Hi, next project: a tracked firefighting robot with an arm. Our customers are the fire brigades of refineries and chemical plants. They want something that goes in first, looks round, moves things out of the way and puts water on the fire while the crew stays outside. We'd build 12 a year, and I want one to cost us under 60,000 euros in parts and labour.

It has to get through a 750 mm clear doorway, over 80 mm sills both ways, and up and down 15 degree ramps with its load, at 2.5 km/h or better on the flat. If rubble falls behind it, it should still be able to back out. Keep it to 210 kg without hose, for the brigades' loading ramps. The arm lifts 30 kg close in and reaches 1.4 m from its own base with whatever is safe out there. It should grip things up to 170 mm thick. The operator needs one view from at least 850 mm up. Radio drops out behind steel, so give them a cable too. Water comes from a pump at 100 bar through a DN12 hose. I want 40 m of reach from the pump and 30 l/min on the fire. It must stand heat that would drive a crew back. Four hours of mixed work on a charge, 24 V like their chargers, hull to IP65, and an emergency stop anyone can hit. If it dies with its tracks locked, we drag it out by the front: reckon 1,450 N.

We have mills, lathes, saws, a weld bay and a paint booth. Around us are sheet metal shops, foundries, moulders, a gear cutter, heat treaters, a 3D printing bureau and a circuit board house, plus the usual bearing, motor and hydraulics dealers. The brigades do their own repairs, so use parts they can buy.

## Design

**The hose decides the layout**

Fifty metres of DN12 hose weigh 12 kg, and 18 kg full of water. Dragged over concrete at a friction of 0.8 that is 140 N, but one right-angled corner multiplies it by 3.5, to about 490 N. So the robot carries the hose and pays it out. The free end stays at the pump, and water enters through a swivel on the reel's axle.

The reel hangs behind the hull, where it also balances the arm. The turret sits at the front, about 250 mm ahead of the bogies' middle. A turret in the middle would tip less, but would lose those 250 mm of reach beyond the nose. Two 17 kg batteries lie on the hull's floor behind the turret. A lithium pack would save about 20 kg, but it costs more, is a worse thing to take into a fire, and removes the ballast. I take sealed lead.

The reel motor gives 15 N m and pays out 0.92 m/s from the bare drum, faster than the robot drives. A clutch slips at 22 N m, so a snag pulls with 170 N at most.

**Tracks**

With payload the robot is about 261 kg. A 15 degree ramp asks 663 N, and rolling resistance of a tenth adds 247 N. Each side has a 450 W motor with a 45:1 gearbox, giving 54 N m on a belt radius of 108 mm. Together that is 1,000 N, at 3.0 km/h.

Each side has two bogies bolted rigidly to the hull; at walking pace I do without suspension. Three shoulder screws in reamed holes hold each bogie, so a blow on one wheel can't turn it. Every wheel is two discs on one double-row bearing, running between the belt's guide lugs with 2 mm to spare each side.

The rear idler's axle is 116 mm up, perhaps enough for the sill but not for rubble. A fixed high idler would climb, but would give up the support under the tail on a slope. So the idler sits on a crank that swings up 60 degrees. An actuator pulls the crank with 6.1 kN on a 92 mm lever when flat, 42 mm when folded. Two nested springs hold the idler out against its stops with 2,170 N. That is 1,085 N a strand, or 117 N m at the sprocket before the idler yields.

My shock case is half the weight at 3 g on one idler, 3.4 kN. At the crank's weld, 458 mm away, it gives 1,560 N m: 150 MPa in the 25 x 50 stub and about 170 in the socket's wall. Welded 6061 keeps only about 110 MPa, so crank and socket are S355. The tensioning plunger's 20 mm spigot sees 3.4 kN x 84 mm, or 364 MPa, so it is 42CrMo4.

**Thirty kilos on a light chassis**

Links of 580 and 505 mm, with 466 mm from wrist to jaw centre, reach 1.55 m. The payload then asks 456 N m at the shoulder, and the arm itself about 300 more. A rotary gearbox for that is heavy and dear, so shoulder and elbow get ball screw actuators. Motor, can, head and bearing are the same as in the two track actuators; only screw, guide, ram and wiper ring differ. That makes 48 nearly equal units a year.

An arm actuator gives 2π x 0.9 x 10 N m / 5 mm = 11.3 kN. Reaching forward, the elbow is worst at full bend with the forearm level: 286 N m of payload and about 105 of its own weight on a 37 mm lever, 10.6 kN. Bent back over the robot, on its shortest lever of 33.5 mm, it needs about all of the 11.3. At its lowest, 5 degrees up, the shoulder has a 75 mm lever. Two gas springs pulling above its pin lift there with 128 N m and bring the thrust from about 10.2 to 8.5 kN. The motor could do without them, but the screw lasts about 1.7 times as long with them.

At mid-stroke the elbow actuator can make 790 N m, and 1,030 at its peak. Four M8 screws a side hold an estimated 350 N m by friction, so two 8 mm dowels a side carry the torque into the forearm.

The wrist needs 90 degrees each way in little room, which no ram gives. A strain wave drive rated 166 N m meets 137 N m of payload plus about 15 of the hand. Roll gives 26 N m, enough for 30 kg held 85 mm off its axis.

The turret turns on a crossed roller bearing. A self-locking worm motor and an 80:18 spur pair give 152 N m, against at most (162 + 300) x sin 15° = 120 N m with the load drawn in to 0.55 m on the ramp. The teeth carry 1.9 kN over 20 mm, about 850 MPa on the flanks before any shock, so both gears are case hardened. Four leads pass through the turret's bore, three of them with a loop in the hull that takes up the twist. The nozzle's hose loops round outside and rules out endless turning anyway, so I accept 160 degrees each way and save a slip ring.

The gripper's jaws stay nearly parallel and open 200 mm. They press with 600 N nearly shut and about 470 N at their weakest, part open. Two wet pads at 0.4 then hold 376 N, against 294 N of weight. A friction grip should hold about double, so this one is safe for 19 kg, not for 30. With its 10 N m peak in place of the rated 6.5 the motor would bring 376 x 10 / 6.5 = 578 N, kept by the self-locking spindle. But at a thread friction of 0.15 the M10 spindle would then pull with about 9.7 kN. Nearly shut, the forks of the drive links would see about 520 MPa, and 7075 yields at about 500. Steel links would add some 0.7 kg, which the elbow can't spare. So the motor closes with 6.5 N m until forks, crosshead pins and spindle are worked out for the peak.

**Water and heat**

The nozzle has a 3 mm hole. About 22 bar go in hoses and fittings, and 78 bar at a coefficient of 0.7 give some 37 l/min. Its thinnest section, 13.6 mm round a 9 mm bore, sees 26 MPa from the water. Tightening it on its copper ring adds more, still to be worked out. Three mist nozzles on the turret wet the robot with some 5 l/min. Either stop button drops the drive contactor and shuts the jet, but leaves cooling and cameras on.

**Twelve machines, no tooling**

At 12 a year a mould or die never pays. The hull is laser-cut and bent 5052 sheet, welded watertight, with doublers where crank and actuator bolt on: the actuator's 10 kN peak acts 70 mm outside the wall. Wheel discs are turned, 12 large and 20 small per robot. Turret cheeks, wrist housing, palm and fingers are milled; the arm is laser-cut plate and square tube. Belts, motors, bearings, valves, cameras and drivers are bought.

The hull is welded first, then come reel, running gear, batteries and electronics, turret, arm, hand and mast. The hull's electronics go in on one tray through a 445 x 370 mm hatch. Charging is by a socket on the nose. To change a battery one must lift the lid with the valve box and its hoses, which is a nuisance I accept.

**Against the brief**

- Doorway: met, 680 mm wide.
- Sills: an 80 mm edge meets the belt 110 mm below the sprocket's axle, but only 36 mm below the idler's, so climbing it backwards, with the idler swung up, is to be tested. The tow hook hangs 105 mm above the floor ahead of the tracks and sets the limit forwards.
- Backing over rubble: to be tested, above all the swing's short lever when folded.
- Speed: met by calculation, 3.0 km/h.
- Ramps: the climb takes 910 of 1,000 N on a guessed rolling resistance; the motors' heating on long ramps has to be worked out. With 30 kg drawn in to 0.55 m I estimate tipping at 29 degrees nose down; to be tested with the reel empty. With the load held well out, about 12 degrees tips it. So the control board carries a tilt sensor. The controller keeps the load within 0.55 m on any slope, and drives with a load only when it is drawn in that far.
- Mass: missed. I estimate 231 kg with hose, 219 without. A lithium pack would make that about 199, at more cost, with less safe load and only if the brigades' chargers suit it: do you want it, or can the brigades' ramps take 219 kg?
- Lift and reach: 30 kg reaching forward takes up to 10.6 of the elbow's 11.3 kN and 152 of the wrist's 166 N m. That isn't sure until arm and hand are weighed. Reach is 1.55 m. Grip and tipping set the safe load. Held by friction alone it is 19 kg at most until the grip is stronger. Against tipping it is, on level ground with the hose paid out, an estimated 30 kg to 0.75 m and 15 kg at full reach. The controller enforces this from joint angles and motor currents; to be tested.
- Grip: opening met, 200 mm. Hold missed: by friction it is safe for 19 kg, not for 30, until drive links, crosshead pins and spindle can bear the motor's peak.
- High view: met, about 980 mm.
- Cable: met, 100 m on a spool with a slip ring.
- Hose: 50 m fits only in four neatly nested layers, and nothing guides it on; to be tested.
- Flow: about 37 l/min calculated; to be tested.
- Heat: to be tested. The outside cables are the weak point. If the rear stop button's lead burns through, the robot stops where it is. If its cores melt together first, only the button on the valve box still stops it, so both buttons are to be tried before each run. That won't help during one: the lead needs a heatproof sleeve.
- Four hours: 1,320 Wh allow 330 W on average, less from lead at that rate. Not enough for constant driving; for mixed work the average draw has to be worked out and tested.
- 24 V: met, two 12 V batteries in series.
- Emergency stop: met. The button on the valve box can be hit from the side of the robot; from behind, the reel is in the way. So a second button, in series with the first, faces backward on the reel's right arm, beside the hose's path. It lies 4 mm deep in a collar 74 mm wide inside, which lets gloved fingers in but keeps broad rubble off as the robot backs out. A narrow piece could still press it, and would stop the robot. That stays open until the collar has a guard.
- IP65: gaskets, shaft seals and glands are there, but the flanges and screws in the hull's walls, at final drives, cranks, bogies and tow hook, still need sealant; to be tested.
- Towing: met by calculation. 1,450 N on the lower eye puts 4.4 kN on each M8 screw, good for 16, and 160 of 355 MPa on the hook.
- Cost: not costed; the parts list has to be priced. Shared actuators, lead batteries and tool-free processes serve it.
- Repairs: bearings, seals and screws are standard; spares for belts, motors and wrist drive are to be agreed with their makers.
- Explosive gas: no part is rated for it. Will the robot enter zones that ask for it?

One more weak spot: the 3 g shock puts 20 kN on a track actuator, and 25 kN when folded. Its bearing is good for 18 kN at rest. A hard drop onto one idler may dent it, so a stronger one is needed.

The model below doesn't have the stronger grip and bearing, the sleeve, the guard or the sealant yet, and that holds up its release; the weight and the gas wait for your answer.

design.py (build123d, millimetres) builds the pieces and their assembly, and ends with product, the parts list, where each made piece names the folder of its shop programs. Part 1 of 6:

FILE: design.py
"""Tracked fire reconnaissance robot: two variable tracks, a five-axis arm with gripper and spray nozzle, camera mast and hose reel."""

import math
from contextlib import contextmanager
from functools import cache

from build123d import *


# ---------------------------------------------------------------- sizes
# Hull. Side views are (x, z), plans are (x, y).
HULL_HALF, SIDE_T, BELLY_T, DECK_T = 220, 8, 5, 8
HULL_IN = HULL_HALF - SIDE_T
TAIL_X, BROW_X, NOSE_X = -390, 440, 604
BELLY_Z, DECK_Z = 95, 312
FLOOR_Z = BELLY_Z + BELLY_T
GLACIS_ANGLE, GLACIS_LENGTH = 21, 170
NOSE_TOP_Z = DECK_Z - (NOSE_X - BROW_X) * math.tan(math.radians(GLACIS_ANGLE))
BELLY_CORNERS = [(TAIL_X, 160), (-330, BELLY_Z), (545, BELLY_Z), (NOSE_X, 150)]
BELLY_BEND, DECK_BEND = 8, 12
FOAM_T, GASKET_T, LID_T, SEAT_T, NOSE_COVER_T = 3, 2, 5, 10, 3  # the foam is squeezed by a third, down to spacers round the screws
GASKET_SPACERS = {5: 10, 8: 15}
COVER_Z = DECK_Z + GASKET_T
HATCH, LID, LID_SEAM_X = (-305, -185, 140, 185), (-325, -205, 160, 205), -40
LID_SCREWS = [(x, y) for x in (-315, -160, -5, 150) for y in (-195, 195)] + [(-315, 0), (150, 0)]
NOSE_COVER_AT = (92, 106)
NOSE_HATCH, NOSE_COVER = (-52, -82, 52, 82), (-72, -102, 72, 102)
NOSE_SCREWS = [(x, y) for x in (-62, 62) for y in (-92, 0, 92)]
PANEL_X, PANEL_SCREW_Y, PANEL_T, RATING_PLATE_X, ISOLATOR_Y, BREAKER_Y = -27, 50, 3, 20, -34, (0, 34)
ISOLATOR, ISOLATOR_FLAT, ISOLATOR_STUDS, STUD_L = (46, 38), 10, [(0, -13), (0, 13)], 14
BREAKER, BREAKER_TABS, TAB_L, CHARGING_DEPTH = (29, 15, 32), [(-9, 0), (9, 0)], 9, 32
TOW_Z, TOW_SCREW_Y, TOW_BACKING_T, TOW_PINS = 216, 17, 10, [(18, -9), (18, 9)]
BOX_X, BOX_HALF_L, BOX_HALF_W, BOX_H, BOX_T, HOOD_T = -70, 98, 130, 68, 2, 2.5
BOX_SCREWS = [(x, y) for x in (-80, 5, 80) for y in (-143, 143)]
STOP_BUTTON_X, VALVE_AT, VALVE_SCREW_X, PORT_Z, PORT_Y = -26, (10, -75), 52, 30, (-18, 18)
BOX_GLAND, VENT_THREAD, VENTS = (72, 60), 40, [(-90, 272), (90, 198)]
GLAND_THREAD, DECK_GLANDS, SIDE_GLAND, SEAT_GLAND = 16, [(-350, 60), (-350, 192)], (396, 266), (94, 66)
ANTENNA, ANTENNA_H = (-357, 0), 230
POST_DOUBLER, PIVOT_DOUBLER, WALL_SPIGOT = (305, 430, 15), (-120, 10, 12), 25  # from x, to x and thickness

# Equipment in the hull: length, width and height of each case, its places (x, y, turn) and its sockets
TRAY_RAIL_Y, TRAY_RAIL_H, TRAY_T, TRAY_SCREW_X = 170, 10, 5, (-285, -35, 126)
TRAY_Z = FLOOR_Z + TRAY_RAIL_H + TRAY_T
BATTERY, BATTERY_X, MAT_T, STRAP_T, STRAP_SCREW_Y = (138, 229, 205), (-226, -88), 2, 2, 131
MODULES = {
    "Traction driver": ((130, 110, 40), [(62, -86, 90)], 9),
    "Servo driver": ((170, 34, 100), [(-160, -162, 0), (-160, 162, 0)], 8),
    "Contactor": ((45, 45, 60), [(25, 20, 0)], 3),
    "Fuse holder": ((40, 28, 30), [(100, 20, 0)], 2),
    "Radio unit": ((96, 55, 45), [(102, 102, 90)], 6),
}
BOARD, BOARD_AT, STANDOFF_H, SOCKET_H = (70, 100, 1.6), (28, 102), 10, 8
BOARD_PLUGS = {"supply": (29, -30), "zero switch": (29, -13), "radio": (29, 22), "contactor": (0, -45), "stop": (-29, -33), "valves": (-29, -15), "bus": (-29, 22)}
BOARD_SCREWS = [(x, y) for x in (-30, 30) for y in (-45, 0, 45)]

# Running gear
TRACK_Y, TRACK_W, BELT_T, CLEAT_H, LUG_H, LUG_W = 290, 100, 6, 10, 10, 13
TREAD = BELT_T + CLEAT_H
BIG_R, TYRE_T, SMALL_R, WHEEL_HALF, WHEEL_GAP_HALF = 78, 4, 50, 35, 15
CARRIER_HALF, BEARING_HALF = 12.5, 8
BOGIE_X, BOGIE_LUG = 43, (152, 162)  # the lug stands a cutter's width from the clamp
SMALL_WHEELS, BIG_WHEEL = [(52, TREAD + SMALL_R), (156, TREAD + SMALL_R)], (320, TREAD + BIG_R)
BOGIE_BOLTS, BOGIE_CLAMP_T = [(200, 163), (245, 163), (222, 122)], 20
BOGIE_SHANK, BOGIE_SHANK_L, BOGIE_THREAD_L, BOGIE_HOLE, BOGIE_WASHER_T = 12, 90, 16, 12.1, 2  # ISO 7379 shoulder screws in reamed holes
SPROCKET, SPROCKET_R, SPROCKET_TEETH = (503, 190), 105, 14
IDLER, TOP_ROLLER, HOLD_DOWN, HOLD_DOWN_R = (-600, 116), (-116, 280), (225, 358), 48
HOLD_DOWN_Y, HOLD_DOWN_SCREW_X = (178, 218), 30
SWING_PIVOT, SWING_LEVER, SWING_ANCHOR, SWING_RANGE = (-55, 158), 92, (372, 222), (0, 60)
TUBE_ANGLE, TUBE_MOUTH, TUBE_END, EYE_NECK = 17, 140, 458, 84
PLUNGER_D, PLUNGER_BORE, PLUNGER_FLOOR, PLUNGER_END, SPRING_SEAT, PLUNGER_TRAVEL = 40, 36, 96, 379, 425, (0, 42)  # folding the track takes 37 mm
STOP_KEY, STOP_KEY_FLOOR, STOP_KEY_HEAD, STOP_KEY_BRIM = (352, 372), 18.1, (23, 24.8), 1.5
TUBE_BUSH, TUBE_BUSHES, WIPER_CAP_L, TUBE_WIPER = (44, 20), (158, 284), 10, 146
EYE_SPIGOT, EYE_SPIGOT_L, SPIGOT_FILLET, EYE_PIN = 20, 44, 1.5, 50
# The tension nut draws the whole tube 12 mm out of its socket or lets it 20 mm in: 23 mm of belt taken up, or 39 mm of slack to lay one on
TUBE_D, SOCKET_D, SOCKET_MOUTH, TENSION_NUT_L = 48, 59, 333, 10
SOCKET_BORE, TUBE_TAIL, TENSION_THREAD, TENSION_RANGE, SOCKET_SCREWS, TUBE_SLOT_FLOOR = 51, 430, 50, (-12, 20), (382, 394, 406), 23.5
DRIVE_SPIGOT, DRIVE_KEYS, KEY_SEATS, KEY_L = 104, (-32, 74), (12.5, 15), 28
SEAT_N7, SEAT_K5 = -0.02, 0.01  # bearing seats in housings and on shafts
DOWEL_HOLE, SMALL_DOWEL_HOLE, TINY_DOWEL_HOLE = 7.98, 5.98, 3.98  # undersize reamers, for a press on m6 pins
SMALL_DOWEL_SLIP = 6.05  # in the piece that is slid over the pins
BUSH_L, BUSH_FLANGE, CIRCLIP_GROOVE, CRANK_SLOT_FLOOR = 10, 2.8, (37, 1.6), -15
# Two nested springs (outside, wire, active coils, free length) give 44 N/mm, and hold the plunger on its keys with 2170 N.
# The idler stands still up to 120 N m at the sprocket. At the peak of 140 it yields 15 mm of belt, half of what lifts the belt over the teeth
OUTER_SPRING, INNER_SPRING = (35, 7, 33.5, 375), (20, 4, 61, 390)
BUSH_CLOSE = 0.05  # a bush's bore is turned larger by what pressing in closes it
HUB_KEYWAY, PINION_KEYWAY, SMALL_KEYWAY, BACKLASH = (8, 18.3), (5, 9.3), (3, 6.4), 0.12
STOUT_SHAFT, STOUT_KEYWAY = 12, (4, 7.8)

# Screw actuators, measured from the tail eye: closed length and stroke
SWING_ACTUATOR, ARM_ACTUATOR = (347, 82), (431, 164)
MOTOR_FACE, HEAD_FLOOR, THRUST_SEAT, THRUST_W, HEAD_FACE, HEAD_D, HEAD_PIN = 160, 164, 171, 20.6, 196, 56, 165
NUT_FLANGE, NUT_THREAD, NUT_THREAD_L, NUT_L, RAM_COLLAR = 4, 30, 18, 42, 12
CAN_FLOOR, CAN_SHOULDER, CAN_THREAD_START, CAN_END, CAN_THREAD, CAN_BORE = 24, 174.5, 179, 190, 63, 53.5
BARREL_D, BAND_D, CAN_BAND_END, GUIDE_BAND = 67, 70, 96, (266, 281)
GUIDE_START, SWING_GUIDE_END, ARM_GUIDE_END, WIPER_BACK = 175, 308, 412, 5
TAIL_PORT_X, TAIL_THREAD, TAIL_TAP_DEPTH, TAIL_DRILL_DEPTH, ACTUATOR_LEAD, MOTOR_LEAD_X = 24, 12, 10, 13, 6.5, 22
RAM_START, THRUST_END = HEAD_FACE + NUT_FLANGE, THRUST_SEAT + THRUST_W
PIN_D, EYE_BORE, PIN_PLAY, GAS_PIN_D, PIN_GROOVES = 18, 20, 0.04, 12, {12: (11.5, 1.1), 18: (17, 1.3)}  # DIN 471
SCREW_LEAD, EYE_R, EYE_HALF, EYE_PLAY, LUG_ROOT, SWING_LUG_ROOT = 5, 14, 6, 0.2, 17, 22
STOCK_PLAY = 0.5  # end play a side where painted stock plate and tube, which scatter by 0.7 together, set a joint's width

# Planetary gear motors, from the face backward: diameter and length of the gearhead, of the motor, and of brake and encoder
GEAR_MOTORS = {
    "actuator": ((42, 70), (52, 42), (36, 22)),
    "roll": ((42, 85), (41, 21), (30, 22)),
    "grip": ((42, 70), (40, 40), (30, 12)),
    "reel": ((42, 70), (40, 60), (36, 28)),
}

# Turret; side views are measured from the shoulder, plans from the turret's axis
TURRET_X, SHOULDER_Z = 290, 432
SEAT, SEAT_OPENING, SEAT_PLATE, SEAT_PLATE_AT = (-125, -160, 135, 160), (-100, -136, 110, 136), (44, 52), (90, 112)
SEAT_SCREWS = [(x, y) for x in (-113, 123) for y in (-148, -50, 50, 148)]
SLEW_H, TABLE_R, TABLE_T, TARGET_Z, GEAR_DROP, GEAR_W = 22, 95, 11, 6, 44, 20
TABLE_Z = COVER_Z + SEAT_T + SLEW_H
BUS_LEAD = 11  # 2 x 6 mm2, CAN, 12 V and video
BORE_CABLES = [(BUS_LEAD, (8, -4)), (ACTUATOR_LEAD, (-8, 10)), (4, (2, 16)), (4, (-2, -14))]  # torsion cables for 360 degrees a metre
TWIST_LOOPS, TWIST_LOOP_Z = [((160, -25), (215, 44)), ((150, 62), (230, 62)), ((150, 78), (230, 78))], 114  # where each goes down and up
TURRET_MODULE, TURRET_TEETH, GEAR_BORE, PINION_BORE = 2, (80, 18), 54, 14
PINION_Y = TURRET_MODULE * sum(TURRET_TEETH) / 2
MOTOR_POSTS, MOTOR_POST_H, MOTOR_PLATE_T = [(x, y) for x in (-50, 50) for y in (-8, 26)], 42, 6
WORM_SCREWS = [(x, y) for x in (-26, 26) for y in (-26, 26)]
ZERO_SWITCH_X, ZERO_SWITCH_Z, ZERO_SWITCH_BACK, ZERO_SWITCH_SCREWS = 116, 26, 21, [(0, -15), (0, 15)]
FRAME_IN, FRAME_T, CHEEK_T = 40, 10, 15
FRAME_OUT = FRAME_IN + FRAME_T
FRAME_SCREWS = [(-20, -46), (20, -46)]
CHEEK_Y, CHEEK_SCREW_X, CHEEK_DOWEL_X = FRAME_OUT + CHEEK_T / 2, (-52, -32, 32, 52), (-18, 18)
SHELF_RISE, SHELF_T, SHELF_SCREW_X = 40, 6, (-190, -125)
TURRET_BOX, TURRET_BOX_AT, TURRET_BOX_FEET = (106, 78, 72), (-148, -121), [(-30, 0), (30, 0)]
TURRET_BOX_WAY, SPRAY_HOSE_WAY = (-20, 20), (-195, 100)
CAMERA_POST, CAMERA_POST_H, CAMERA_TILT = (-185, 150), 88, 18
CAMERA_SCREWS = [(0, -27), (0, 27)]
SPRAY_POST, SPRAY_POST_H, SPRAY_Z = (-86, 100), 178, 160
SPRAY_CENTRE, SPRAY_R, MIST_ANGLES = 32, 18, (-45, 0, 45)
MIST_SEAT, MIST_SEAT_D, MIST_THREAD_L, SPRAY_FLATS = 16, 13, 7, 30
SOCKET_LUG, SOCKET_DROP = (-122, -128), SHELF_RISE  # level with the shoulder's axis, so that the arm's lead bends on 40 mm at the least

# Arm; (u, v) lie along and across each link
UPPER_ARM, FOREARM = 580, 505  # the wrist's axis lies behind the rails
SHOULDER_ANGLE, ELBOW_ANGLE = 40, -25
SHOULDER_LIMITS, ELBOW_LIMITS = (5, 105), (-65, 55)
ARM_IN, ARM_T = 68, 8
ARM_OUT = ARM_IN + ARM_T
RIB_U, RIB_V, RIB_T = (180, 325, 470, 502), 18, 10
BLANKING_SCREWS = [(u, way * v) for u, v in ((131, 26), (625, 37)) for way in (-1, 1)]  # in the threads for accessories
SHOULDER_BASE, SHOULDER_TIP = (-74, 74), (523, 38)
ELBOW_BASE, ELBOW_LEVER, ELBOW_LEVER_ANGLE = (88, -30), 70, -84
GAS_BASE, GAS_TIP, GAS_Y, GAS_LENGTHS = (-87, 130), (526, 71), 55, (365, 615)
JUNCTION_U, JUNCTION_SCREWS = 125, [(-16, 3), (16, -3)]
HOSE_CLIP_U, CLIP_R, CLIP_SCREW = 440, 10.3, (14.5, 0)
LEAD_COVER_U, LEAD_COVER_SCREWS = 62, [(-12, 0), (12, 0)]
FORE_HALF, FORE_WALL, FORE_START, FORE_END = 40, 3, 32, 440
PLUG_HALF = FORE_HALF - FORE_WALL - 0.15
LEVER_SCREWS = [(u, v) for u in (60, 90) for v in (-16, 16)]
LEVER_DOWELS, LEVER_DOWEL_L, LEVER_DOWEL_SLIP, PLUG_DOWEL_DEPTH = [(48, v) for v in (-28, 28)], 24, 8.1, 12  # behind the arm's plates
COLLAR_U, COLLAR_T, TONGUE_SCREW_Y = (290, 420), 12, (-22, 22)
RAIL_D, RAIL_Y, RAIL_V, RAIL_START, RAIL_LENGTHS = 14, 62, (50, -17, -46), (280, 355, 280), (288, 212)
ACCESS_U, ACCESS_HOLE, ACCESS_SCREWS, RAIL_CLAMP_U = 384, (38, 48), [(0, -31), (0, 31)], 561

# Hand; w is measured from the wrist axis along the tool
YOKE_IN, YOKE_T = 42, 8
YOKE_SCREW_V = 29
YOKE_SCREWS = [(w, way * YOKE_SCREW_V) for w in (88, 161) for way in (-1, 1)]
YOKE_DOWELS, YOKE_DOWEL_DEPTH = [(102, -YOKE_SCREW_V), (147, YOKE_SCREW_V)], 10
WRIST_FLOOR, WRIST_CASE_R, WRIST_WALL, LEAD_CHANNEL, WRIST_COVER_T, WRIST_COVER_SCREW_W = -34, 58, 4, (22, -10), 1.5, -57
ROLL_START, ROLL_END, ROLL_BEARINGS = 67, 180, (119, 173)
CASSETTE, CASSETTE_D, CASSETTE_BORE, CASSETTE_LEAD, CASSETTE_OUTLET_W = (88, 112), 70, 46, (16, -28), 75
ROLL_COVER_T, ROLL_COVER_SCREWS = 2, [(v, y) for v in (-32, 32) for y in (-36, 36)]
ROLL_MODULE, ROLL_TEETH, ROLL_GEAR = 1.5, (54, 30), (188, 200)
ROLL_MOTOR_V = ROLL_MODULE * sum(ROLL_TEETH) / 2
CASE_FLOOR, CASE_END, CASE_LID_T = 187, 202, 3
CASE_LID_SCREWS, HAND_RAIL_AT = [(42, -28), (42, 28)], (49, 29)
HAND_CAMERA_V, HAND_CAMERA_SCREWS = 69, [(0, -9), (0, 9)]
HAND_DRIVER, HAND_DRIVER_AT, HAND_DRIVER_SCREWS = (50, 18, 22), (38, -33, 130), [(-8, 0), (8, 0)]
GRIP_MOTOR_FACE, GRIP_SHAFT_L, THRUST_FACE, GRIP_BEARING_W, PALM_FLOOR, SPINDLE_END, SPINDLE_PITCH = 194, 16, 210, 9, 217, 266, 1.5
PALM_SCREWS = [(v, y) for v in (-29, 29) for y in (-11, 11)]
DRIVE_PIVOT, GUIDE_PIVOT, LINK_L, LINK_HALF, FINGER_HALF = (241, 36), (279, 18), 112, 15, 22.5
LINK_W, LINK_RECESS, LINK_RECESS_DEPTH = 20, (14, -10, 98, 10), 2
LINK_SHUT, LINK_SWING, CROSSHEAD_PIN_Y = 4, 70, 15
CROSSHEAD_HALF_TRAVEL = (DRIVE_PIVOT[1] - CROSSHEAD_PIN_Y) * math.tan(math.radians(LINK_SWING / 2))
FINGER_L, JAW_Y, FINGER_TIP_Y, PAD_X, JAW_SCREWS = 161, -35.3, -27.5, 113, [(-31, 0), (13, 0)]
FINGER_POCKET_Y = JAW_Y + 5
JAW, JAW_PLATE_T, PAD_T, JAW_TOE = (80, 38, 8), 3, 4, 0.5  # the jaws toe in by the degrees that the pins' play splays them
NOZZLE_V, NOZZLE_Y, NOZZLE_TOP, NOZZLE_BLOCK = -12, 82, 98, (107, 145)
SEAL_RING_T, NOZZLE_L, NOZZLE_DIP = 1.5, 94, 6  # the jet dips under the open fingers
NOZZLE_HEXAGON, NOZZLE_FLATS, STEM_HEXAGON = (66, 75), 22, 8
NOZZLE_SCREWS = [(NOZZLE_BLOCK[1] - 6, NOZZLE_V + way * 16) for way in (-1, 1)]

# Mast and cable spool
MAST, MAST_W, MAST_FOOT_T, MAST_TOP = (-357, 130), 30, 10, 742
MAST_CABLES = [(5, (5, 4)), (4, (0, 2.2)), (4, (0, -2.2))]
MAST_SCREWS = [(x, y) for x in (-19, 19) for y in (-34, 34)]
PAN_BOX, PAN_BOX_X, PAN_X, PAN_LID_T = (62, 56, 62), -342, -332, 4
PAN_OUTLET, PAN_GUIDE_X, UPRIGHT_INLET_Z = (-PAN_BOX[0] / 2, 0, 16), -62, 47
SERVO_SCREWS = [(x, y) for x in (-27, 7) for y in (-10, 10)]
UPRIGHT, UPRIGHT_Z, UPRIGHT_X, TILT_RISE, UPRIGHT_FLOOR = (50, 186, 42), 812, 10, 166, 4
UPRIGHT_SCREWS = [(UPRIGHT_X + x, z) for x in (-20, 20) for z in (5, 181)]
CRADLE_L, CRADLE_SCREWS = 24, [(-13, 0), (13, 0)]
SPOOL, SPOOL_R, SPOOL_W, SPOOL_BRACKET_T, SPOOL_KNOB, KNOB_FLOOR = (-438, 588), 88, 60, 8, (14, -72), 14.5
SLIP_RING_D, SLIP_RING_L, SLIP_RING_PEG, SLIP_RING_LEAD, COIL_LEAD_Z = 48, 28, (0, 18), (0, -18), 20
SPOOL_HUB, DRAG_SHIM_T, DRAG_WASHER_H = SPOOL_W + 5, 0.5, 0.9  # the washer is 1.7 high when free
GUIDE_AT, GUIDE_ANGLE, GUIDE_SOCKET, GUIDE_SET_Z, GUIDE_EYE = (-462, 702), 135, (-10, 45), 32, 266

# Hose reel; side views are measured from its axis
REEL, REEL_R, DRUM_R, DRUM_HALF, REEL_DISC_T = (-612, 360), 192, 120, 137, 4
REEL_HUB_END, WATER_HUB_END, WATER_HUB_START, REEL_ARM_Y, REEL_ARM_T, REEL_LUG_T = 150, 145, 133, 174, 6, 15
REEL_ARM_SCREWS = [(185, -74), (185, -116), (207, -95)]
REEL_BARS, PARK_Y, PARK_ANGLE = [(-203, 132), (-215, 100)], -105, 22
PARK_AT, REEL_MOTOR_FACE, REEL_WEB_Y, REEL_WEB_T = (-205, 160), 48, -22, 8
REAR_STOP_AT, STOP_PLATE_T, STOP_COLLAR_L, STOP_LEAD_Z = (-137, 90), 3, 56, 42  # the button is 52 high
LEAD_TIES = [(120, -15), (120, -3), (-50, 58), (-50, 70)]
SWIVEL_REACH, SWIVEL_LEG, SWIVEL_ANGLE, FEED_Y = 38, 24, -10, 160
RISER_D, RISER_WALL, RISER_R, RISER_START, RISER_LEGS, RISER_TURN = 15, 1.5, 30, 120, (35, 25, 30), 155
RISER_Z, PIPE_SEAT, HOSE_END_L, HOSE_BEND = RISER_START - RISER_LEGS[0] - RISER_R, 15, 37, 90
RISER_ANGLE, DRUM_SLOT, HAND_HOLE, HAND_HOLE_Z = 30, (112, 38), (90, 70), RISER_Z + 12

X, Y, Z = Vector(1, 0, 0), Vector(0, 1, 0), Vector(0, 0, 1)
ORIGIN = (0, 0)


def polar(radius, angle, about=ORIGIN):
    return about[0] + radius * math.cos(math.radians(angle)), about[1] + radius * math.sin(math.radians(angle))


def bolt_circle(count, diameter, start=0):
    return [polar(diameter / 2, start + 360 * k / count) for k in range(count)]


def shifted(spots, by):
    return [(a + by[0], b + by[1]) for a, b in spots]


def seen_from(origin, spot):
    return spot[0] - origin[0], spot[1] - origin[1]


# Bolt circles
DRIVE_SCREWS, GEARBOX_SCREWS = bolt_circle(6, 120), bolt_circle(4, 90, 45)
TOOTH_DISC_SCREWS, SPROCKET_COVER_SCREWS = bolt_circle(6, 140, 30), bolt_circle(6, 122)
PIVOT_SCREWS, POST_SCREWS, ROLLER_COVER_SCREWS = bolt_circle(4, 70, 45), bolt_circle(4, 50, 45), bolt_circle(6, 58)
SMALL_MOTOR_SCREWS, SLIP_RING_SCREWS = bolt_circle(4, 32, 45), bolt_circle(4, 40, 10)
SLEW_OUTER_SCREWS, SLEW_INNER_SCREWS, TURRET_GEAR_SCREWS = bolt_circle(10, 148), bolt_circle(10, 97), bolt_circle(6, 67)
SHOULDER_CAP_SCREWS, ELBOW_CAP_SCREWS = bolt_circle(3, 54, 60), bolt_circle(3, 40, 60)
WRIST_CASE_SCREWS, WRIST_OUTPUT_SCREWS, GEAR_CASE_SCREWS = bolt_circle(8, 100, 22.5), bolt_circle(8, 50), bolt_circle(4, 78, 45)
WRIST_DOWEL_ANGLE = 22.5
WRIST_OUTPUT_DOWELS = bolt_circle(2, 30, WRIST_DOWEL_ANGLE)
CLUTCH_SCREWS = bolt_circle(3, 37, 60)
TIE_RODS, REEL_HUB_SCREWS, MOTOR_TUBE_SCREWS = bolt_circle(6, 223, 0), bolt_circle(4, 110, 20), bolt_circle(4, 70, 20)

# Materials and finishes
SHEET_AL, AL, HARD_AL = "aluminium 5052-H32", "aluminium 6061-T6", "aluminium 7075-T6"
STEEL, SHAFT_STEEL, STAINLESS, SHEET_STAINLESS = "structural steel S355", "alloy steel 42CrMo4", "stainless steel 303", "stainless steel 304"
BRONZE, BRASS, EPDM, POM = "phosphor bronze", "brass C360", "rubber EPDM", "acetal (POM)"
GEAR_STEEL = "case-hardening steel 16MnCr5"
FOAM = "foam"  # closed-cell EPDM
RED, GREY, LIGHT, DARK, WHITE = "#c41f16 paint", "#7d8285 paint", "#b4b9bc paint", "#3f4244 paint", "#e6e6e0 paint"
BARE, BRIGHT, ZINC, RUBBER, BLACK = "aluminium", "stainless steel", "zinc steel", "black rubber", "black paint"


# ---------------------------------------------------------------- sketches and features
def at_x(spots, x):
    return [(x, a, b) for a, b in spots]


def at_y(spots, y):
    return [(a, y, b) for a, b in spots]


def at_z(spots, z):
    return [(a, b, z) for a, b in spots]


def outline(*corners):
    """A polygon of corners (x, y) or (x, y, radius)."""
    with BuildSketch() as sketch:
        Polygon(*[corner[:2] for corner in corners], align=None)
        for x, y, radius in (corner for corner in corners if len(corner) == 3):
            fillet(sketch.vertices().sort_by_distance((x, y, 0))[0], radius)
    return sketch.sketch


def oblong(x0, y0, x1, y1, radius=0):
    with BuildSketch() as sketch:
        with Locations(((x0 + x1) / 2, (y0 + y1) / 2)):
            Rectangle(x1 - x0, y1 - y0)
        if radius:
            fillet(sketch.vertices(), radius)
    return sketch.sketch


def centred(length, width, radius=0, at=ORIGIN):
    return oblong(at[0] - length / 2, at[1] - width / 2, at[0] + length / 2, at[1] + width / 2, radius)


def discs(diameter, spots=(ORIGIN,)):
    with BuildSketch() as sketch:
        with Locations(*spots):
            Circle(diameter / 2)
    return sketch.sketch


def wrap(*circles):
    """What a band encloses that runs anticlockwise round circles (x, y, radius); a negative radius presses in from outside."""
    runs = []
    for (x0, y0, r0), (x1, y1, r1) in zip(circles, circles[1:] + circles[:1]):
        normal = math.degrees(math.atan2(y1 - y0, x1 - x0) - math.acos((r0 - r1) / math.hypot(x1 - x0, y1 - y0)))
        runs.append((polar(r0, normal, (x0, y0)), polar(r1, normal, (x1, y1))))
    with BuildSketch() as sketch:
        with BuildLine():
            for (start, end), (following, _) in zip(runs, runs[1:] + runs[:1]):
                TangentArc(end, following, tangent=Line(start, end) % 1)
        make_face()
    return sketch.sketch


def slot(start, end, width):
    return wrap((*start, width / 2), (*end, width / 2))


def blended(radius, *sketches):
    """Sketches joined, with a fillet wherever their outlines cross."""
    own = [Vector(vertex) for each in sketches for vertex in each.vertices()]
    with BuildSketch() as sketch:
        for each in sketches:
            add(each)
        fillet([v for v in sketch.vertices() if min((Vector(v) - p).length for p in own) > 0.01], radius)
    return sketch.sketch


def folded(line, thickness, radius):
    """The section of a bent sheet; the metal lies to the left of the line."""
    ways = [(Vector(b) - Vector(a)).normalized() for a, b in zip(line, line[1:])]
    near, far = [], []
    for point, before, after in zip(line, ways[:1] + ways, ways + ways[-1:]):
        other = Vector(point) + Z.cross(before + after) * (thickness / (1 + before.dot(after)))
        turn = before.cross(after).Z
        radii = ((), ()) if abs(turn) < 1e-9 else ((radius + thickness,), (radius,))[:: 1 if turn > 0 else -1]
        near.append((*point, *radii[0]))
        far.append((other.X, other.Y, *radii[1]))
    return outline(*near, *far[::-1])


def gear(module, teeth):
    """Involute spur teeth of 20 degrees, one of them on +x."""
    pitch_r = module * teeth / 2
    base_r, root_r, tip_r = pitch_r * math.cos(math.radians(20)), pitch_r - 1.25 * module, pitch_r + module
    foot_r = max(base_r, root_r)

    def involute(r):
        return math.tan(math.acos(base_r / r)) - math.acos(base_r / r)

    def flank(r, side):
        half = (math.pi * module / 2 - BACKLASH) / (2 * pitch_r) + involute(pitch_r) - involute(max(r, base_r))
        return polar(r, side * math.degrees(half))

    with BuildLine() as tooth:
        for side in (-1, 1):
            ThreePointArc(*[flank(r, side) for r in (foot_r, pitch_r, tip_r)])
            if root_r < base_r:
                Line(flank(root_r, side), flank(base_r, side))
        RadiusArc(flank(tip_r, -1), flank(tip_r, 1), -tip_r)
        Line(flank(root_r, 1), Vector(flank(root_r, -1)).rotate(Axis.Z, 360 / teeth))
    return Face(Wire([Rot(0, 0, 360 * k / teeth) * edge for k in range(teeth) for edge in tooth.edges()]))


def hexagon(across_flats):
    with BuildSketch() as sketch:
        RegularPolygon(across_flats / 2, 6, major_radius=False)
    return sketch.sketch


def pad(sketch, start, end, plane=Plane.XY, mode=Mode.ADD):
    extrude(plane.offset(start) * sketch, amount=end - start, dir=plane.z_dir, mode=mode)


def pocket(sketch, start, end, plane=Plane.XY):
    pad(sketch, start, end, plane, Mode.SUBTRACT)


def turned(start, *steps, bore=(), edge=0.5):
    """A body round z from start. Steps and bore: (diameter, up to z), or (diameter, up to z, diameter there). Free edges get a lead-in."""

    def chain(items):
        points, z = [], start
        for diameter, end, *taper in items:
            points += [Vector(diameter / 2, z), Vector((taper or [diameter])[0] / 2, end)]
            z = end
        return points

    points = chain(steps) + chain(bore or [(0, steps[-1][1])])[::-1]
    points = [p for p, previous in zip(points, points[-1:] + points) if (p - previous).length > 1e-6]
    corners = []
    for previous, point, following in zip(points[-1:] + points, points, points[1:] + points[:1]):
        before, after = point - previous, following - point
        free = point.X > 0 and before.normalized().cross(after.normalized()).Z > 0.99
        if edge and free and min(before.length, after.length) >= 2.9 * edge:
            corners += [point - before.normalized() * edge, point + after.normalized() * edge]
        else:
            corners.append(point)
    revolve(Plane.XZ * outline(*[(p.X, p.Y) for p in corners]), Axis.Z)


def sleeve(outside, inside, start, end, edge=0.3):
    turned(start, (outside, end), bore=[(inside, end)], edge=edge)


ON_BASE = (Align.CENTER, Align.CENTER, Align.MIN)
PITCH = {3: 0.5, 4: 0.7, 5: 0.8, 6: 1, 8: 1.25, 10: 1.5, 12: 1.75, 14: 1.5, 16: 1.5, 20: 1.5, 24: 1.5}


def through(diameter, spots=(ORIGIN,)):
    """Holes along z through everything."""
    with Locations(*spots):
        Cylinder(diameter / 2, 2000, mode=Mode.SUBTRACT)


def drill(diameter, points, way, depth):
    with Locations(*[Plane(point, z_dir=way) for point in points]):
        Cylinder(diameter / 2, depth, align=ON_BASE, mode=Mode.SUBTRACT)


def blind(diameter, points, way, depth):
    """Holes that end in the drill's point."""
    drill(diameter, points, way, depth)
    with Locations(*[Plane(Vector(point) + way * depth, z_dir=way) for point in points]):
        Cone(diameter / 2, 0, 0.3 * diameter, align=ON_BASE, mode=Mode.SUBTRACT)


def tap(size, points, way, depth):
    """Blind threads; the tap drill goes three pitches deeper and ends in its point."""
    drill(size, points, way, depth)
    blind(size - PITCH[size], points, way, depth + 3 * PITCH[size])


def countersink(size, points, way):
    """Seats for ISO 10642 heads."""
    with Locations(*[Plane(point, z_dir=way) for point in points]):
        Cone(1.12 * size, size / 2, 0.62 * size, align=ON_BASE, mode=Mode.SUBTRACT)


def keyway(width, reach, start, end):
    """A DIN 6885 keyway in a bore, toward +x."""
    pocket(oblong(0, -width / 2, reach, width / 2), start, end)


# ---------------------------------------------------------------- parts list
PIECES = {}


def title(make):
    return make.__name__.removeprefix("make_").replace("_", " ").capitalize()


def listed(**entry):
    def enter(make):
        PIECES[title(make)] = entry if "bought" in entry else {"folder": make.__name__.removeprefix("make_"), **entry}
        return make

    return enter


def made(material, finish, **more):
    return listed(material=material, finish=finish, **more)


def bought(name, finish, grams, material="steel", **more):
    return listed(bought=name, finish=finish, grams=grams, material=material, **more)


def female(size, points, way, depth, pitch=None):
    return [{"male": False, "d": size, "pitch": pitch or PITCH[size], "from": list(p), "to": list(Vector(p) + way * depth)} for p in points]


def male(size, start, end, pitch=None):
    return [{"male": True, "d": size, "pitch": pitch or PITCH[size], "from": [0, 0, start], "to": [0, 0, end]}]


# ---------------------------------------------------------------- hull
GLACIS = Pos(BROW_X, 0, DECK_Z) * Rot(0, GLACIS_ANGLE, 0)
NOSE_COVER_PLACES = [GLACIS * Pos(NOSE_COVER_AT[0], side * NOSE_COVER_AT[1]) for side in (-1, 1)]
HOLD_DOWN_SCREWS = [(HOLD_DOWN[0] + way * HOLD_DOWN_SCREW_X, side * sum(HOLD_DOWN_Y) / 2) for way in (-1, 1) for side in (-1, 1)]
TOW_SCREWS = [(side * TOW_SCREW_Y, TOW_Z) for side in (-1, 1)]
PANEL_SCREWS = [(PANEL_X, side * PANEL_SCREW_Y) for side in (-1, 1)]
VALVE_SCREWS = [(VALVE_AT[0] + way * VALVE_SCREW_X, VALVE_AT[1]) for way in (-1, 1)]
TRAY_SCREWS = [(x, side * TRAY_RAIL_Y) for x in TRAY_SCREW_X for side in (-1, 1)]
STRAP_SCREWS = [(0, side * STRAP_SCREW_Y) for side in (-1, 1)]


@made(SHEET_AL, RED)
def make_hull_side():
    with BuildPart() as part:
        corners = [(*corner, BELLY_BEND + BELLY_T) for corner in BELLY_CORNERS]
        pad(outline((TAIL_X, DECK_Z), *corners, (NOSE_X, NOSE_TOP_Z), (BROW_X, DECK_Z, DECK_BEND + DECK_T)), 0, SIDE_T)
        through(DRIVE_SPIGOT + 0.3, [SPROCKET])
        through(8, shifted(DRIVE_SCREWS, SPROCKET) + shifted(PIVOT_SCREWS, SWING_PIVOT) + shifted(POST_SCREWS, SWING_ANCHOR))
        through(BOGIE_HOLE, [(BOGIE_X + way * x, z) for x, z in BOGIE_BOLTS for way in (-1, 1)])
        through(GLAND_THREAD, [SIDE_GLAND])
        through(WALL_SPIGOT + 0.3, [SWING_ANCHOR, SWING_PIVOT])
    return part.part


def doubler(start, end, thickness, threads):
    """It is welded all round to side, floor and deck, and tapped in line with the side."""
    pad(oblong(start, FLOOR_Z, end, DECK_Z - DECK_T), 0, thickness)
    through(8, threads)


@made(AL, RED)
def make_post_doubler():
    with BuildPart() as part:
        doubler(*POST_DOUBLER, shifted(POST_SCREWS, SWING_ANCHOR))
        through(GLAND_THREAD + 2, [SIDE_GLAND])
    return part.part


@made(AL, RED)
def make_pivot_doubler():
    with BuildPart() as part:
        doubler(*PIVOT_DOUBLER, shifted(PIVOT_SCREWS, SWING_PIVOT))
    return part.part


@made(SHEET_AL, RED)
def make_belly():
    with BuildPart() as part:
        pad(folded([(TAIL_X, DECK_Z - DECK_T), *BELLY_CORNERS, (NOSE_X, NOSE_TOP_Z + 1)], BELLY_T, BELLY_BEND), -HULL_IN, HULL_IN, Plane.XZ)
        drill(9, at_x(TOW_SCREWS, NOSE_X), -X, BELLY_T)
        drill(VENT_THREAD + 0.5, at_x(VENTS, TAIL_X), X, BELLY_T)
    return part.part


@made(SHEET_AL, RED)
def make_deck():
    """Its rim is welded all round; the upper edge at the tail is broken by hand when the seam under it is dressed."""
    with BuildPart() as part:
        brow = (BROW_X, DECK_Z)
        pad(folded([polar(GLACIS_LENGTH, -GLACIS_ANGLE, brow), brow, (TAIL_X, DECK_Z)], DECK_T, DECK_BEND), -HULL_IN, HULL_IN, Plane.XZ)
        pocket(oblong(*HATCH, 8), DECK_Z - DECK_T, DECK_Z)
        pocket(Pos(TURRET_X, 0) * oblong(*SEAT_OPENING, 15), DECK_Z - DECK_T, DECK_Z)
        through(5, LID_SCREWS)
        through(6, shifted(MAST_SCREWS, MAST))
        through(8, shifted(SEAT_SCREWS, (TURRET_X, 0)) + HOLD_DOWN_SCREWS)
        through(GLAND_THREAD, [*DECK_GLANDS, ANTENNA])
        through(20, [MAST])
        for place in NOSE_COVER_PLACES:
            face = Plane(place)
            pocket(oblong(*NOSE_HATCH, 10), -DECK_T, 0, face)
            drill(5, [face.from_local_coords(spot) for spot in NOSE_SCREWS], -face.z_dir, DECK_T)
    return part.part


@made(SHEET_AL, RED)
def make_deck_lid():
    with BuildPart() as part:
        pad(oblong(*LID, 14), 0, LID_T)
        through(5.5, LID_SCREWS)
        through(5, shifted(BOX_SCREWS + VALVE_SCREWS, (BOX_X, 0)))
        through(GLAND_THREAD, shifted([BOX_GLAND], (BOX_X, 0)))
        pocket(oblong(LID_SEAM_X - 2, LID[1], LID_SEAM_X + 2, LID[3]), LID_T - 1, LID_T)
    return part.part


def gasket(outside, inside, screw, spots):
    with BuildPart() as part:
        pad(oblong(*outside, 14), 0, FOAM_T)
        pocket(oblong(*inside, 10), 0, FOAM_T)
        through(GASKET_SPACERS[screw] + 0.2, spots)
    return part.part


@bought("spacer ring 5.3 x 10 x 2, stainless", BRIGHT, 0.9, SHEET_STAINLESS)
def make_lid_spacer():
    return bearing_ring(GASKET_SPACERS[5], 5.3, 0, GASKET_T)


@bought("spacer ring 8.4 x 15 x 2, stainless", BRIGHT, 1.9, SHEET_STAINLESS)
def make_seat_spacer():
    return bearing_ring(GASKET_SPACERS[8], 8.4, 0, GASKET_T)


@made(FOAM, RUBBER)
def make_lid_gasket():
    return gasket(LID, HATCH, 5, LID_SCREWS)


@made(FOAM, RUBBER)
def make_nose_gasket():
    return gasket(NOSE_COVER, NOSE_HATCH, 5, NOSE_SCREWS)


@made(FOAM, RUBBER)
def make_seat_gasket():
    return gasket(SEAT, SEAT_OPENING, 8, SEAT_SCREWS)


@made(SHEET_AL, "#56626b paint")
def make_nose_cover():
    with BuildPart() as part:
        pad(oblong(*NOSE_COVER, 14), 0, NOSE_COVER_T)
        pocket(centred(22, 84, 3, (PANEL_X, 0)), 0, NOSE_COVER_T)
        through(5.5, NOSE_SCREWS)
        through(3, PANEL_SCREWS)
    return part.part


@made(SHEET_AL, BARE)
def make_rating_plate():
    with BuildPart() as part:
        pad(centred(52, 76, 3), 0, 1)
    return part.part


def switch_holes(x):
    """A flat keeps the isolator from turning."""
    pocket(discs(22.3, [(x, ISOLATOR_Y)]) & oblong(x - 12, ISOLATOR_Y - 12, x + ISOLATOR_FLAT + 0.15, ISOLATOR_Y + 12), 0, PANEL_T)
    through(12.3, [(x, y) for y in BREAKER_Y])


@made(SHEET_AL, "#56626b paint")
def make_switch_cover():
    with BuildPart() as part:
        pad(oblong(*NOSE_COVER, 14), 0, NOSE_COVER_T)
        switch_holes(PANEL_X)
        through(5.5, NOSE_SCREWS)
    return part.part


@made(SHEET_AL, LIGHT)
def make_isolator_panel():  # the switches' nuts hold it
    with BuildPart() as part:
        pad(centred(34, 112, 4), 0, PANEL_T)
        switch_holes(0)
    return part.part


@bought("battery isolator switch 24 V 150 A, 600 A for 10 s, two M8 studs, sealed neck M22 x 1 with O-ring, IP67", LIGHT, 190, "PA6", threads=male(22, 0, 12, 1))
def make_battery_isolator():
    with BuildPart() as part:
        diameter, depth = ISOLATOR
        turned(-depth, (diameter, 0), (22, 12), (18, 16))
        pocket(oblong(ISOLATOR_FLAT, -11, 12, 11), 0, 12)
        pad(centred(6, 18, 2), 16, 26)
        pad(discs(8, ISOLATOR_STUDS), -depth - STUD_L, -depth)
        for at in ISOLATOR_STUDS:
            pad(Pos(*at) * hexagon(13), -depth - 5, -depth)
    return part.part


def breaker():
    length, width, depth = BREAKER
    with BuildPart() as part:
        pad(centred(length, width, 2), -depth, 0)
        turned(0, (12, 11), (6, 15), edge=0)
        for at in BREAKER_TABS:
            pad(centred(0.8, 6.3, at=at), -depth - TAB_L, -depth)
    return part.part


@bought("push-button thermal circuit breaker 20 A, 32 V, sealed neck M12 x 1", "black plastic", 20, "PA6", threads=male(12, 0, 11, 1))
def make_charging_breaker():
    return breaker()


@bought("push-button thermal circuit breaker 5 A, 32 V, sealed neck M12 x 1", "black plastic", 20, "PA6", threads=male(12, 0, 11, 1))
def make_logic_breaker():
    return breaker()


@bought("sealing cap nut M12 x 1 for a push button, IP67", LIGHT, 5, "brass", threads=female(12, [(0, 0, 0)], Z, 6, 1))
def make_breaker_cap():
    with BuildPart() as part:
        turned(0, (16, 9), (16, 12, 11))
        pad(hexagon(17), 0, 4)
        pocket(discs(12), 0, 6)
        pocket(discs(8), 6, 10)
    return part.part


@bought("sealed socket panel IP67 with capped charging socket 24 V 20 A and service socket", LIGHT, 120, "PA6")
def make_charging_panel():
    with BuildPart() as part:
        pad(centred(28, 112, 4), 0, PANEL_T)
        pad(centred(21, 83, 3), -CHARGING_DEPTH, 0)
        pad(discs(22, [(0, -22), (0, 22)]), PANEL_T, 11)
        through(3.4, [(0, y) for _, y in PANEL_SCREWS])
    return part.part


@made(AL, BARE)
def make_tow_block():
    with BuildPart() as part:
        pad(oblong(0, -18, 28, 18), -26, 26)
        pocket(oblong(6, -18, 28, 18), -6.15, 6.15)
        through(DOWEL_HOLE, TOW_PINS)
        tap(8, [(0, 0, y) for y, _ in TOW_SCREWS], X, 13)
    return part.part


@made(AL, BARE)
def make_tow_backing():  # spreads the hook's moment over the nose plate
    with BuildPart() as part:
        pad(oblong(-40, TOW_Z - 54, 40, TOW_Z + 22, 6), -TOW_BACKING_T, 0)
        through(9, TOW_SCREWS)
    return part.part


@made(STEEL, DARK)
def make_tow_hook():
    with BuildPart() as part:
        eyes = [(20, -42), (20, -92)]
        pad(blended(4, oblong(8, -92, 28, 18, 3), discs(38, eyes)), -6, 6)
        through(8.05, TOW_PINS)
        through(18, eyes)
    return part.part


@made(SHEET_AL, RED)
def make_valve_cover():
    with BuildPart() as part:
        half, foot = BOX_HALF_W - HOOD_T, BOX_HALF_W + 20
        line = [(-foot, 0), (-half, 0), (-half, BOX_H - HOOD_T), (half, BOX_H - HOOD_T), (half, 0), (foot, 0)]
        pad(folded(line, HOOD_T, HOOD_T), -BOX_HALF_L, BOX_HALF_L, Plane.YZ)
        through(5.5, BOX_SCREWS)
        through(22.3, [(STOP_BUTTON_X, 0)])  # IEC 60947-5-1 cut-out
    return part.part


@made(SHEET_AL, BARE)
def make_valve_tray():
    with BuildPart() as part:
        half, side, top = BOX_HALF_L - 1, BOX_HALF_W - HOOD_T - 1, BOX_H - HOOD_T - 1
        pad(folded([(-half, top), (-half, 0), (half, 0), (half, top)], BOX_T, BOX_T), -side, side, Plane.XZ)
        through(5.5, VALVE_SCREWS)
        through(24, [BOX_GLAND])
        drill(28, [(half, VALVE_AT[1] + y, PORT_Z) for y in PORT_Y], -X, BOX_T)
        drill(28, [(-half, VALVE_AT[1], PORT_Z)], X, BOX_T)
        drill(GROMMET_HOLES["tiny"], [(-half, 0, STOP_LEAD_Z)], X, BOX_T)  # for the rear stop button's lead
    return part.part


VALVE_HALF, FITTING_L = 44, 52
VALVE_INLET, VALVE_OUTLETS = (-VALVE_HALF, 0, PORT_Z - BOX_T), [(VALVE_HALF, y, PORT_Z - BOX_T) for y in PORT_Y]


@bought("two-station solenoid valve block 24 V 10 W, normally closed, water 100 bar, with strainer and pressure sensor", "brass", 1300, "brass",
        threads=female(16, [VALVE_INLET], X, 13) + female(16, VALVE_OUTLETS, -X, 13))
def make_valve_block():
    with BuildPart() as part:
        pad(centred(120, 30, 4), 0, 4)
        pad(centred(2 * VALVE_HALF, 64, 3), 0, 40)
        pad(discs(28, [(12, y) for y in PORT_Y]), 40, 60)
        through(5.5, [seen_from(VALVE_AT, spot) for spot in VALVE_SCREWS])
        for ports, way in (([VALVE_INLET], X), (VALVE_OUTLETS, -X)):
            drill(16, ports, way, 13)
            drill(10, ports, way, VALVE_HALF)
        pocket(centred(12, 48), VALVE_INLET[2] - 6, VALVE_INLET[2] + 6)
    return part.part


def hose_fitting(bore, nut, ferrule):
    """An ISO 9974-2 stud and a hose end, whose swivel nut (ISO 8434-1) goes on without turning the hose."""
    with BuildPart() as part:
        turned(-11, (16, 0), (15, 25), (ferrule, FITTING_L))
        pad(hexagon(19), 0, 7)
        pad(hexagon(nut), 9, 23)
        through(bore)
    return part.part

@bought("swaged hose end DN10 with swivel nut, on a sealed stud M16 x 1.5, 100 bar", BRIGHT, 95, "stainless steel 316", threads=male(16, 0, -11))
def make_hose_fitting():
    return hose_fitting(10, 22, 21)


@bought("swaged hose end DN6 with swivel nut, on a sealed stud M16 x 1.5, 100 bar", BRIGHT, 85, "stainless steel 316", threads=male(16, 0, -11))
def make_spray_hose_fitting():
    return hose_fitting(6, 17, 17)


@bought("swaged hose end DN12 with swivel nut, on a sealed stud M16 x 1.5, 100 bar", BRIGHT, 140, "stainless steel 316", threads=male(16, 0, -11))
def make_reel_hose_fitting():
    return hose_fitting(10, 27, 25)


STOP_BUTTON = "emergency stop button 22 mm, metal mushroom, latching, 2 NC 24 V 6 A, IP67"


@bought(STOP_BUTTON, "chrome", 90, "zinc", threads=male(22, 0, -12, 1))
def make_stop_button():
    with BuildPart() as part:
        turned(-36, (20, -12), (22, 0), (30, 5), (22, 30), (38, 44), (38, 52, 22))
    return part.part


@bought("panel nut M22 x 1", "chrome", 8, "brass", threads=female(22, [(0, 0, 0)], Z, 4, 1))
def make_panel_nut():
    with BuildPart() as part:
        pad(hexagon(27), 0, 4)
        through(22)
    return part.part


def gland(thread, across_flats, bore, height):
    with BuildPart() as part:
        turned(-6, (thread, height - 4), (thread, height, 0.75 * thread))
        pad(hexagon(across_flats), 0, 3)
        pad(hexagon(across_flats), 7, height - 5)
        through(bore)
    return part.part


@bought("brass cable gland M16 x 1.5 with O-ring and insert for its cables, 4 to 9 mm, IP68", "nickel", 22, "brass", threads=male(GLAND_THREAD, 0, -6))
def make_cable_gland():
    return gland(GLAND_THREAD, 18, 9, 20)


@bought("gland lock nut M16 x 1.5", "nickel", 3, "brass", threads=female(GLAND_THREAD, [(0, 0, 0)], Z, 2.8))
def make_gland_nut():
    with BuildPart() as part:
        pad(hexagon(19), 0, 2.8)
        through(GLAND_THREAD)
    return part.part


@bought("brass cable gland M12 x 1.5 with O-ring, for a cable of 3 to 6.5 mm, IP68", "nickel", 11, "brass", threads=male(TAIL_THREAD, 0, -6, 1.5))
def make_lead_gland():
    return gland(TAIL_THREAD, 14, ACTUATOR_LEAD + 0.1, 18)


@bought("screw-in membrane vent M12 x 1.5 with O-ring, ePTFE, 2000 ml/min at 70 mbar, IP68", "black plastic", 2, "PA6", threads=male(TAIL_THREAD, 0, -6, 1.5))
def make_membrane_vent():  # a ram draws 1100 ml/min at most; the air comes in under the cap
    with BuildPart() as part:
        turned(-6, (TAIL_THREAD, 0), (14, 7))
        pad(hexagon(16), 0, 3)
        pocket(discs(7), -6, 3)
        pocket(discs(7), 3.4, 5.5)  # above the membrane
        drill(1.5, [(0, -7, 4.5)], Y, 14)
    return part.part


@bought("sintered ventilation plug M40 x 1.5 with gasket, 8 cm2 free area, IP66", "black plastic", 30, "PA6", threads=male(VENT_THREAD, 0, -14, 1.5))
def make_vent_plug():  # one low and one high: charging asks 7.4 cm2 each (IEC 62485-2)
    with BuildPart() as part:
        turned(-14, (VENT_THREAD, 0), (50, 4), (44, 16), bore=[(33, 13), (0, 16)])
    return part.part


@bought("gland lock nut M40 x 1.5", "black plastic", 6, "PA6", threads=female(VENT_THREAD, [(0, 0, 0)], Z, 7, 1.5))
def make_vent_nut():
    with BuildPart() as part:
        pad(hexagon(46), 0, 7)
        through(VENT_THREAD)
    return part.part


@bought("whip antenna on a sprung bulkhead foot M16 x 1.5 with O-ring, 50 ohm, IP67", BLACK, 70, "brass", threads=male(GLAND_THREAD, 0, -10))
def make_antenna():
    with BuildPart() as part:
        turned(-18, (10, -10), (GLAND_THREAD, 0), (16, 45), (16, 60, 3), (3, ANTENNA_H - 6), (6, ANTENNA_H))
        pad(hexagon(22), 0, 6)
    return part.part


def cable_seal(hole, half, cables):
    """A split plug that the hole squeezes onto its cables (diameter, place)."""
    crown = hole + min(2, hole / 12)
    with BuildPart() as part:
        turned(-half, (hole - 0.6, -1, crown), (crown, 1), (crown, half, hole - 0.6), edge=0)
        for diameter, at in cables:
            through(diameter + 0.1, [at])
    return part.part


@bought("rubber multi-cable grommet for a 20 mm bore, cables 5, 4 and 4 mm", RUBBER, 3, "rubber")
def make_mast_seal():
    return cable_seal(20, 4, MAST_CABLES)


@bought("flat sealing ring DIN 7603 16 x 20 x 1.5, copper, for M16", "copper", 1.44, "copper, annealed")
def make_sealing_ring():
    with BuildPart() as part:
        sleeve(20, 16.2, 0, SEAL_RING_T, edge=0.1)
    return part.part


GROMMET_HOLES = {"tiny": 6, "small": 12, "medium": 16, "large": 28}


def grommet(size, bore, length):
    """Its flange lies on z = 0."""
    with BuildPart() as part:
        turned(-length, (GROMMET_HOLES[size] + 0.1, 0), (GROMMET_HOLES[size] + 3, 1), bore=[(bore, 1)], edge=0.3)
    return part.part


@bought("push-in rubber grommet for a 6 mm hole", RUBBER, 0.1, "rubber")
def make_tiny_grommet():
    return grommet("tiny", 4.2, 3)


@bought("push-in rubber grommet for a 12 mm hole", RUBBER, 0.3, "rubber")
def make_small_grommet():
    return grommet("small", 9.6, PAN_LID_T)


@bought("push-in rubber grommet for a 16 mm hole", RUBBER, 0.8, "rubber")
def make_medium_grommet():
    return grommet("medium", 14, RIB_T)


@bought("push-in rubber grommet for a 16 mm hole in a 3 mm wall", RUBBER, 0.7, "rubber")
def make_inlet_grommet():
    return grommet("medium", BUS_LEAD + 0.4, 3.5)


@bought("push-in rubber grommet for a 28 mm hole", RUBBER, 2, "rubber")
def make_large_grommet():
    return grommet("large", 25, SHELF_T + 3.5)


# Equipment in the hull
def module_sockets(name):
    (length, _, _), _, count = MODULES[name]
    return [((k + 0.5) * length / count - length / 2, 0) for k in range(count)]


def module_ears(name):
    return [(way * (MODULES[name][0][0] / 2 + 6), 0) for way in (-1, 1)]


@made(AL, RED)
def make_tray_rail():
    with BuildPart() as part:
        pad(oblong(TRAY_SCREW_X[0] - 12, -10, TRAY_SCREW_X[-1] + 12, 10), 0, TRAY_RAIL_H)
        through(6, [(x, 0) for x in TRAY_SCREW_X])
        driver_x = MODULES["Servo driver"][1][0][0]
        through(12, [(driver_x + ear, side * 10) for ear, _ in module_ears("Servo driver") for side in (-1, 1)])  # room for screw tips
    return part.part


@made(SHEET_AL, BARE)
def make_equipment_tray():
    with BuildPart() as part:
        pad(oblong(-303, -181, 136, 181, 8), 0, TRAY_T)
        pocket(centred(2 * BATTERY[0] + 0.4, BATTERY[1] + 0.4, 4, (sum(BATTERY_X) / 2, 0)), 0, TRAY_T)
        through(6.6, TRAY_SCREWS)
        through(5, [spot for x in BATTERY_X for spot in shifted(STRAP_SCREWS, (x, 0))])
        through(5, [polar(ear, turn, (x, y)) for name, (_, places, _) in MODULES.items() for x, y, turn in places for ear, _ in module_ears(name)])
        through(3, shifted(BOARD_SCREWS, BOARD_AT))
    return part.part


@made(FOAM, RUBBER)
def make_battery_mat():
    with BuildPart() as part:
        pad(centred(*BATTERY[:2], 6), 0, FOAM_T)
        pocket(centred(BATTERY[0] - 36, BATTERY[1] - 36, 6), 0, FOAM_T)
    return part.part


@made(SHEET_STAINLESS, BRIGHT)
def make_battery_strap():
    with BuildPart() as part:
        half, foot, top = BATTERY[1] / 2 + 5, STRAP_SCREW_Y + 10, FLOOR_Z + MAT_T + BATTERY[2] - TRAY_Z
        pad(folded([(-foot, 0), (-half, 0), (-half, top), (half, top), (half, 0), (foot, 0)], STRAP_T, STRAP_T), -12, 12, Plane.YZ)
        through(5.5, STRAP_SCREWS)
    return part.part


BATTERY_POLES = [(45, -92), (45, 92)]


@bought("sealed AGM lead battery 12 V 55 Ah", "#2b2d30 plastic", 17000, "ABS")
def make_battery():
    with BuildPart() as part:
        pad(centred(*BATTERY[:2], 6), 0, BATTERY[2])
        for pole in BATTERY_POLES:
            pocket(centred(56, 56, 4, pole), BATTERY[2] - 26, BATTERY[2])
        pad(discs(16, BATTERY_POLES), BATTERY[2] - 26, BATTERY[2] - 10)
    return part.part


def module(name):
    """A cased unit with two fixing ears and a row of keyed sockets on top."""
    length, width, height = MODULES[name][0]
    with BuildPart() as part:
        pad(centred(length + 24, min(width, 30), 4), 0, 3)
        pad(centred(length, width, 3), 0, height)
        for at in module_sockets(name):
            pad(centred(13, 14, 2, at), height, height + SOCKET_H)
        through(5.5, module_ears(name))
    return part.part


@bought("two-channel brushless motor driver 24 V, 2 x 60 A, with battery current limit, brake outputs, encoder inputs and fused outlets of 30, 30 and 40 A", BLACK, 680, "aluminium")
def make_traction_driver():
    return module("Traction driver")


@bought("six-axis servo driver 24 V, 6 x 20 A, with brake outputs and encoder inputs", "#2f4f7f paint", 700, "aluminium")
def make_servo_driver():
    return module("Servo driver")


@bought("sealed contactor 150 A, coil 24 V 4 W", "black plastic", 300, "PA6")
def make_contactor():
    return module("Contactor")


@bought("fuse holder with 150 A bolt-down fuse, 32 V", "black plastic", 70, "PA6")
def make_fuse_holder():
    return module("Fuse holder")


@bought("radio and cable modem with three video inputs, transmitter, antenna socket and 12 V camera supply, 24 V 25 W", BARE, 350, "aluminium")
def make_radio_unit():
    return module("Radio unit")


@made("FR4", "green")
def make_control_board():
    with BuildPart() as part:
        pad(centred(*BOARD[:2]), 0, BOARD[2])
        through(3.2, BOARD_SCREWS)
    return part.part


@bought("two-axis tilt sensor for circuit boards, 90 degrees each way, 5 V", "black plastic", 1.2, "PA6")
def make_tilt_sensor():  # soldered, and glued against shocks
    with BuildPart() as part:
        pad(centred(16, 11), 0, 5)
    return part.part


@bought("hexagon standoff M3 x 10, male and female", "nickel", 2, "brass", threads=male(3, 0, -5) + female(3, [(0, 0, STANDOFF_H)], -Z, 6))
def make_board_standoff():
    with BuildPart() as part:
        pad(hexagon(5.5), 0, STANDOFF_H)
        pad(discs(3), -5, 0)
        drill(3, [(0, 0, STANDOFF_H)], -Z, 6)
    return part.part


# ---------------------------------------------------------------- running gear
TRACK_WHEELS = ((*IDLER, BIG_R), (BOGIE_X - BIG_WHEEL[0], BIG_WHEEL[1], BIG_R), (BOGIE_X + BIG_WHEEL[0], BIG_WHEEL[1], BIG_R),
                (*SPROCKET, SPROCKET_R), (*HOLD_DOWN, -HOLD_DOWN_R - TREAD), (*TOP_ROLLER, SMALL_R))
TRACK_PITCH = 2 * math.pi * (SPROCKET_R + BELT_T / 2) / SPROCKET_TEETH


def track_loop(offset):
    return wrap(*[(x, z, radius + offset) for x, z, radius in TRACK_WHEELS])


@cache
def track_stations(phase):
    """Places a pitch apart on the belt's cords, x along it and y inward; phase 0 is the sprocket's foremost tooth."""
    cords = track_loop(BELT_T / 2).wire()
    count = round(cords.length / TRACK_PITCH)
    first = cords.param_at_point((SPROCKET[0] + SPROCKET_R + BELT_T / 2, SPROCKET[1], 0))
    sense = math.copysign(1, cords.tangent_at(first).Y)
    spots = [(first + (k + phase) / count) % 1 for k in range(count)]
    return [Plane(cords.position_at(s), x_dir=cords.tangent_at(s) * sense, z_dir=Z) for s in spots]
